We supply belt drives and stock each pulley in one bore size only.
We need a taper lock bush that fixes those pulleys to 50 mm keyed shafts.

1. Volume: 10,000 a year for this shaft size.
2. Hub, which cannot change: a conical seat, 108 mm across at the mouth, 8 degrees included, 50.8 mm long, with 5 mm free behind it. Three half-round holes open into the seat, centred on a 101.6 mm circle. Two are threaded 5/8 BSW and lie 170 degrees apart. The third is plain and blind, 95 degrees from each of them.
3. Shaft: 50 mm h9 (49.938 to 50.000 mm), with a 14 x 9 mm key to DIN 6885-1 standing 3.5 mm above the shaft. The bush must slide on by hand and must not crack when tightened on the smallest shaft.
4. Duty: 600 N m, starting peaks included, at up to 3,000 rpm. The pulley must run true: no more than 0.05 mm run-out between hub seat and shaft.
5. Interchange: before tightening, any bush must settle within 0.25 mm, either way, of its nominal place along the hub.
6. Fitting: one fitter with hand tools, pulling no more than 250 N on a 400 mm wrench.
7. Removal: the same tools, with no press, heat or separate puller.
8. Safety: once tightened, nothing may stand out past the hub's mouth.
9. Storage and use: a year in a dry store without rust, then indoor running in dust.
10. Price: no more than 12 euros ex works, with everything needed to fit it.

**Design reasoning**

## What the hub and shaft leave open

The hub fixes the outside of the bush: 108 mm at the large end, 4 degrees a side, 50.8 mm long. The small end comes to 100.9 mm. The half-round holes fix where the screws go. Still open are how the ring closes, how closely it fits, what it is made of and in what order it is cut.

The cases to design for are:

- **Grip:** 600 N m with the weakest likely screw push.
- **Crushing:** the strongest likely screw push on the bush.
- **Cracking:** the largest bore closing on a 49.938 mm shaft.
- **Release:** a cone that has locked itself.

## From the wrench to the shaft

I set the screw torque at 90 N m, which is 225 N on a 400 mm wrench. Push is torque / (K x 15.875 mm). A half thread with much friction (K = 0.22) gives 26 kN a screw; a well-oiled one (K = 0.14) gives 40 kN.

With a friction coefficient of 0.15 (8.5 degrees), the weak case presses the cone with 2 x 26 / tan(4 + 8.5 degrees) = 234 kN. Bending the ring closed on the smallest shaft uses some of this. For a plain ring of mean radius R = 38.6 mm, M = 110,000 N/mm² x 85,000 mm⁴ x 0.069 mm / R² = 430 N m, and 2πM/R is about 70 kN. The remaining 164 kN x 0.15 x 25 mm gives about 615 N m at the bore, before the key helps.

The cone's slope of 0.07 is below the friction coefficient, so the bush stays put. Release takes tan(8.5 - 4 degrees) / tan(8.5 + 4 degrees) of the total clamping push, or about 0.71 of one screw's push. One screw, oiled as well as before, can therefore jack the bush out. I give the bush a 5/8 BSW half thread, right through, facing the hub's plain hole, so that a clamping screw does both jobs.

## Letting a thick ring close

| Option | Result | Decision |
|---|---|---|
| Several cuts from alternate ends | Flexible, but more sawing and more edges to clean | Loses on price |
| One slit through the jacking hole | Splits the thread that must release the bush | Rejected |
| One slit opposite the jacking hole, no relief | 17.8 mm of wall stays between bore and thread | Stiffer than it need be |
| The same slit, with a relief cut in the far wall | 8.9 mm of wall there at each face; same saw, same plane | Chosen |

The slit is 1.5 mm wide. The largest bore, 50.075 mm, closes by 0.137 mm on the smallest shaft. That takes 0.43 mm out of the ring's mean circumference, or 0.43 x 54 / 38.6 = 0.6 mm at the rim. The slit does not shut.

A relief of constant depth would need a blade reaching 88 mm, from the rim on the slit side to the relief floor. A 125 mm saw on a 32 mm arbor reaches only 46.5 mm. So the saw enters from each face in turn. It completes the slit and leaves two relief arcs, each 9 mm deep at its face and 18.9 mm long, with 13 mm of full wall between them.

## A bore that closes as little as possible

The usual E8 bore would run up to 50.089 mm. I hold E7, 50.050 to 50.075 mm, because every hundredth of play has to be bent out of the iron. A 50.000 mm shaft still has 0.05 mm of play to slide in by hand.

The keyway is broached to D10, 14.050 to 14.120 mm wide. At 14 mm, give or take 0.04 mm, it could be narrower than the widest key and too tight to slide on by hand. D10 leaves at least 0.05 mm, though the bush can then turn slightly before the key bears. Slitting takes little of that: a ring that springs shut by as much as 0.075 mm narrows the keyway by only 0.038 / 38.6² x 14 x 13.6 = 0.005 mm.

The keyway measures 53.9 mm across from the opposite side of the bore. The key's top is then nominally 0.35 mm clear after clamping, so the bush grips the shaft and not the key. I place the keyway 130 degrees from the slit, between a screw pocket and the jacking hole. In line with the jacking hole it would leave 14 mm of wall and run into the relief.

## Where the screws push

Two plain pockets face the hub's threads, 85 degrees either side of the slit. They are 16.67 mm across, a stock drill size, which leaves 0.4 mm around the screw. If the screw is forced out of the hub's half thread, the pocket wall stops it with about 1.1 mm of the 1.48 mm thread depth still engaged.

The pockets are 29 mm deep to the shoulder and 34 mm to the drill point. The screws have a matching 118 degree point, so the half floor presses them toward the hub's thread and no flat-bottoming tool is needed. A 31.75 mm screw then ends 1.1 mm below the bush's face. Inside the thread's root the bearing area is about 66 mm², so 40 kN gives about 600 N/mm², against a crushing strength of about 840 for GJL-250 in a test bar, or some 650 in a wall this thick. That margin is to be tested.

## Iron, and the price

A steel bar blank 110 mm across and 53 mm long weighs 4.0 kg, and its whole bore must be drilled away. A cored iron casting comes with the hole in it. Steel is also about twice as stiff: closing it would use some 135 kN and leave only about 370 N m of grip. Price and grip both point to grey iron, at the cost of brittleness.

| Piece | Count | Material | Process |
|---|---|---|---|
| Bush | 1 | Grey cast iron, GJL-250 | Sand cast, drilled and tapped, turned, ground, broached, slit, oiled |
| Grub screw, 5/8 BSW x 1 1/4 inch, 8 mm socket | 2 | Alloy steel 42CrMo4, 45 HRC, blackened | Bought |

## Cutting half holes without half a hole to guide the drill

The order of work shapes the part:

1. Cast the ring with three outside ribs where the holes will come. Drill and tap then run in full metal.
2. Drill all three holes and tap one.
3. Turn the bore and cone. This removes the ribs and opens the holes.
4. Grind the cone on a mandrel in the bore. Turning takes two clampings, which can leave a step; grinding removes it and makes the cone true to the bore within 0.03 mm.
5. Broach the keyway, which runs right through for that reason.
6. Gauge bore and cone, then slit last, because the ring springs once it is cut.

The cone is held to ±0.025 mm on diameter at 5 and 45 mm from the large face. At 0.14 mm of diameter per millimetre of length, that is ±0.18 mm along the hub, or 0.22 mm at worst if the angle is off as well. The finish is oil, since a coating would alter the fits.

## Fitting it

The bush is boxed with its two screws loose, since only a hub can hold them. The fitter:

1. Degreases bore, cones and shaft and wipes them dry.
2. Sets the bush in the hub with the half holes matched.
3. Oils the screws and starts them by hand.
4. Slides the unit over the shaft and key.
5. Tightens the screws in turn to 90 N m, then fills the empty jacking hole with grease.

A printed card in each box, not in the model yet, gives these steps and adds: "Degrease both cones, the bush's and the hub's: oil there weakens the grip and can burst the hub. Never squeeze the bush in a vice or prise it open. Use no shaft under 49.938 mm. The hub shifts along the shaft as the screws tighten, so allow for that when you line up the belt. After the first 30 to 60 minutes of running, lock off the drive and check the screws at 90 N m. To remove the bush, take out both screws, oil one and tighten it in the third hole, the one filled with grease."

## Check against the brief

| Need | Verdict |
|---|---|
| 10,000 a year | Met by choice of process: sand casting and standard tools suit it |
| Hub | Met: cone and hole positions match; the bush moves in by about 2 mm at most (estimate), with 5 mm free |
| Shaft and key | Key top met: 0.35 mm nominal, less 0.07 mm for the keyway floor and 0.01 mm for the largest bore, leaves 0.27 mm clear. Bore to be tested: 0.05 mm least play before slitting, which springs the ring. Key sides met: the D10 keyway is at least 0.05 mm wider than the widest key, which lets the bush turn slightly before the key bears |
| No cracking | To be tested: plain bending gives about 70 N/mm²; the jacking hole raises this to an estimated 135, against about 195 for GJL-250 in a wall this thick |
| 600 N m at 3,000 rpm | To be tested: friction at the bore gives about 615 N m, less about 35 N m for speed, which is 20 N m short. The key must carry the rest once the bush has turned to it: 20 N m / 25 mm = 0.8 kN, or about 4.5 N/mm² on its 3.5 x 50.8 mm side. The cone holds 234 kN x 0.15 x 52 mm = 1,800 N m |
| Run-out 0.05 mm | 0.03 mm before slitting; clamped value to be tested |
| Settling within 0.25 mm | To be tested: 0.22 mm at worst before slitting, which springs the ring. The 0.03 mm left allows only 0.004 mm of spring on the diameter; if there is more, the casting must be stress-relieved before turning or the cone ground after slitting |
| 250 N on the wrench | Met: 225 N |
| Removal with the same tools | To be tested on a bush that has run; one well-oiled screw is enough by calculation |
| Nothing past the mouth | Met: the largest cone on the largest shaft still ends 0.14 mm inside, the screws deeper |
| A year without rust, then dust | To be tested; grease fills the empty jacking hole in use |
| 12 euros | Not shown, as it is not costed: casting, machining and screws must be priced before release; grinding is the step to watch |

These weak spots stay open. The card in the box is to warn the fitter of them, and the buyer must still be asked whether his fitters can work to it:

- **Brittle iron:** the bush must never be squeezed in a vice or prised open. Shafts below h9 strain it further.
- **No axial stop:** the hub shifts during tightening, so the belt line is set with that in mind.
- **Dry cones:** oil there lowers the bush's grip in the hub and raises the bursting load on the hub. The trade's usual 90 N m for this size assumes clean cones, so the card in each box tells the fitter to degrease both. Even clean, the strongest push spreads the hub with 2 x 40 / tan(12.5 degrees) = 360 kN. Its bursting stress has yet to be worked out, which needs the hub's outside diameter and material from the buyer.
- **Settling:** screw torque needs checking after the first 30 to 60 minutes of running.

design.py (build123d, millimetres) builds the pieces and their assembly, and ends with product, the parts list, where each made piece names the folder of its shop programs. Its other words: order: each copy with the way it comes from, and how far; beside: lies by the product; part_of: the larger machine; yearly: how many are made in a year; spec: the ratings, loads, sizes and flows of such a product; tolerances: datums, sizes and fits that matter, by piece.

FILE: design.py
"""Taper lock bush 3020 for a 50 mm shaft, with its two grub screws."""
from math import cos, radians, sqrt, tan

from build123d import *


# Cone to the taper bush series, size 3020
LARGE_D = 108
LENGTH = 50.8
TAPER = 4  # a side
SMALL_D = LARGE_D - 2 * LENGTH * tan(radians(TAPER))
CHAMFER = 0.8
# Two gauge planes hold the seat in the hub to 0.2 along the axis and the angle to about 2 minutes a side
GAUGE_PLANES = (-5, -45)
CONE_TOLERANCE = 0.025  # on the diameter, either way
CONE_RUNOUT = 0.03  # to the bore
CONE_RA = 1.6

# Bore to ISO 286 E7, the close end of the usual E8: the less the iron must close, the less it is strained
# Keyway to DIN 6885-1 for a 14 x 9 key
SHAFT = 50
BORE = SHAFT + 0.05
BORE_TOLERANCE = 0.025
BORE_CHAMFER = 0.5  # lead-in for the shaft
KEY_WIDTH = 14.085  # the middle of D10, 14.050 to 14.120, so that the widest key slides in by hand
KEY_DEPTH = 3.9  # the middle of 3.8 +0.2, so that the bush closes on the shaft and stays clear of the key's top
KEY_FLOOR = SHAFT + KEY_DEPTH - BORE / 2
KEY_RADIUS = 0.3

# The slit lets the bush close; the same saw runs on into the far wall and relieves it
SLIT = 1.5
SLIT_ANGLE = -130  # from the keyway
RELIEF_FLOOR = SHAFT / 2 + 9  # on both faces
SAW_D = 125
SAW_ARBOR = 32
SAW_STANDOFF = SAW_ARBOR / 2 + 1  # its centre, off the face
SAW_OFFSET = sqrt((SAW_D / 2)**2 - SAW_STANDOFF**2) - RELIEF_FLOOR  # and from the axis toward the slit

# Half holes to the taper bush series, size 3020
HOLE_CIRCLE = 101.6
POCKET_ANGLES = (SLIT_ANGLE - 85, SLIT_ANGLE + 85)
POCKET_D = 25.4 * 21 / 32  # clears the screw, and backs it in the hub's half thread
POCKET_DEPTH = 29
DRILL_POINT = 118
POCKET_TIP = POCKET_D / 2 / tan(radians(DRILL_POINT / 2))
JACK_ANGLE = SLIT_ANGLE + 180

# Jacking thread and grub screws to BS 84, 5/8 BSW
THREAD_D = 15.875
THREAD_PITCH = 25.4 / 11
SCREW_LENGTH = 31.75
POINT_D = 4  # the point is a blunt cone that beds on the pocket's floor
POINT_LENGTH = (THREAD_D - POINT_D) / 2 / tan(radians(DRILL_POINT / 2))
SCREW_CHAMFER = 1.2
SOCKET_AF = 8
SOCKET_DEPTH = 10

HANGING = (Align.CENTER, Align.CENTER, Align.MAX)
OUTWARD = (Align.MIN, Align.CENTER)


def cone_d(z, stock=0):
    """Diameter of the cone at z, with that stock a side."""
    return LARGE_D + 2 * z * tan(radians(TAPER)) + 2 * stock


def make_bush():
    """Large face on z = 0, cone toward -z, keyway toward +x."""
    with BuildPart() as bush:
        with BuildSketch(Plane.XZ) as wall:
            Polygon((BORE / 2, 0), (BORE / 2, -LENGTH), (SMALL_D / 2, -LENGTH), (LARGE_D / 2, 0), align=None)
            chamfer(wall.vertices().sort_by(Axis.X)[-2:], CHAMFER)
            chamfer(wall.vertices().sort_by(Axis.X)[:2], BORE_CHAMFER)
        revolve(axis=Axis.Z)

        # Plain pockets: the screws push on their drill-point floors and drive the cone into the hub
        for angle in POCKET_ANGLES:
            with PolarLocations(HOLE_CIRCLE / 2, 1, angle):
                Hole(POCKET_D / 2, POCKET_DEPTH)
                with Locations((0, 0, -POCKET_DEPTH)):
                    Cone(0, POCKET_D / 2, POCKET_TIP, align=HANGING, mode=Mode.SUBTRACT)

        # Threaded half hole: one screw, moved here, jacks the bush out again
        with PolarLocations(HOLE_CIRCLE / 2, 1, JACK_ANGLE):
            Hole(THREAD_D / 2)  # tapped right through

        # Keyway
        with BuildSketch():
            RectangleRounded(KEY_FLOOR, KEY_WIDTH, KEY_RADIUS, align=OUTWARD)
        extrude(amount=-LENGTH, mode=Mode.SUBTRACT)

        # Slit and relief, one kerf
        with BuildSketch(Plane.XZ.rotated((0, 0, SLIT_ANGLE))):
            with Locations((SAW_OFFSET, SAW_STANDOFF), (SAW_OFFSET, -LENGTH - SAW_STANDOFF)):
                Circle(SAW_D / 2)
        extrude(amount=SLIT / 2, both=True, mode=Mode.SUBTRACT)
    return bush.part


def make_grub_screw():
    """Socket face on z = 0, point toward -z."""
    with BuildPart() as screw:
        Cylinder(THREAD_D / 2, SCREW_LENGTH - POINT_LENGTH, align=HANGING)
        with Locations((0, 0, POINT_LENGTH - SCREW_LENGTH)):
            Cone(POINT_D / 2, THREAD_D / 2, POINT_LENGTH, align=HANGING)
        chamfer(screw.edges().sort_by(Axis.Z)[-1], SCREW_CHAMFER)
        with BuildSketch():
            RegularPolygon(SOCKET_AF / 2, 6, major_radius=False)
        extrude(amount=-SOCKET_DEPTH, mode=Mode.SUBTRACT)
    return screw.part


LIP = (LARGE_D**2 + HOLE_CIRCLE**2 - THREAD_D**2) / (4 * HOLE_CIRCLE)  # from the axis
FACE_CENTRE = Vector(0, 0, LIP * cos(radians(TAPER)))
BUSH_PLACE = Location(FACE_CENTRE, (0, 90 - TAPER, 180 - SLIT_ANGLE))
INTO_HUB = Vector(-1, 0, 0).rotate(Axis.Y, -TAPER)
# Only a hub can hold the screws, so they are supplied loose and lie beside the bush
SCREW_PLACES = [(-28, y, THREAD_D / 2) for y in (56, 76)]

if __name__ == "__main__":
    bush, screw = make_bush(), make_grub_screw()
    assembly = Compound(children=[
        BUSH_PLACE * bush,  # Bush-1
        *[Location(place, (0, 90, 0)) * screw for place in SCREW_PLACES],  # Grub screw
    ])

SCREW_PUSH = 40000  # newtons from each oiled screw at 90 N m
POINT_SEAT = Pos(HOLE_CIRCLE / 2 - POCKET_D / 4, 0, -POCKET_DEPTH - POCKET_TIP / 2)
ON_FACE, ON_BORE = [HOLE_CIRCLE / 2, 0, 0], [0, BORE / 2, -LENGTH / 2]
IN_HOLE = Vector(HOLE_CIRCLE / 2, 0, -POCKET_DEPTH / 2)
# The hub keeps the ring round as it closes, so it bends all the way round and not only behind the relief.
product = {
    "name": "Taper lock bush 3020, bore 50",
    "yearly": 10000,
    "part_of": "belt drive",
    "pieces": {
        "Bush": {"folder": "bush", "material": "cast iron", "finish": "steel"},
        # Hardened to 45 HRC, with 55 degree Whitworth flanks; drawn plain
        "Grub screw": {"bought": "hexagon socket set screw 5/8 BSW x 1 1/4, 118 degree cone point",
                       "material": "alloy steel 42CrMo4", "finish": "blackened steel", "grams": 33,
                       "threads": [{"male": True, "d": THREAD_D, "pitch": THREAD_PITCH,
                                    "from": [0, 0, 0], "to": [0, 0, -SCREW_LENGTH]}]},
    },
    "beside": ["Grub screw-1", "Grub screw-2"],
    # As supplied; the user sets the bush in its hub, then turns the screws into the pockets to 90 N m
    "order": [{"put": ["Bush-1"]}, {"put": ["Grub screw-1", "Grub screw-2"], "from": [0, 1, 0], "travel": 30}],
    # Bore, keyway, half holes and cone; all limits hold before slitting, as the ring springs
    "tolerances": {"Bush": {
        "general": "ISO 2768-mK", "datums": [ON_FACE, ON_BORE],
        "features": [{"at": ON_BORE, "size": [0, BORE_TOLERANCE], "ra": 1.6},
                     {"at": [KEY_FLOOR, 0, -LENGTH / 2], "place": 0.07},
                     *[{"at": [KEY_FLOOR - 2, side * KEY_WIDTH / 2, -LENGTH / 2], "place": 0.0175} for side in (-1, 1)],
                     *[{"at": IN_HOLE.rotate(Axis.Z, angle), "size": "H12", "position": 0.2} for angle in POCKET_ANGLES],
                     {"at": IN_HOLE.rotate(Axis.Z, JACK_ANGLE), "position": 0.2},
                     *[{"at": [0, cone_d(z) / 2, z], "size": [-CONE_TOLERANCE, CONE_TOLERANCE], "position": CONE_RUNOUT,
                        "ra": CONE_RA} for z in GAUGE_PLANES]]}},
    "spec": {"mates": [["Bush-1", face, FACE_CENTRE, INTO_HUB] for face in ("taper bush 3020", "keyed hub 50")],
             "loads": [{"on": "Bush-1", "newtons": SCREW_PUSH, "way": INTO_HUB,
                        "at": (BUSH_PLACE * Rot(0, 0, angle) * POINT_SEAT).position} for angle in POCKET_ANGLES],
             "grams": 2435,
             "rpm": 3000},
}
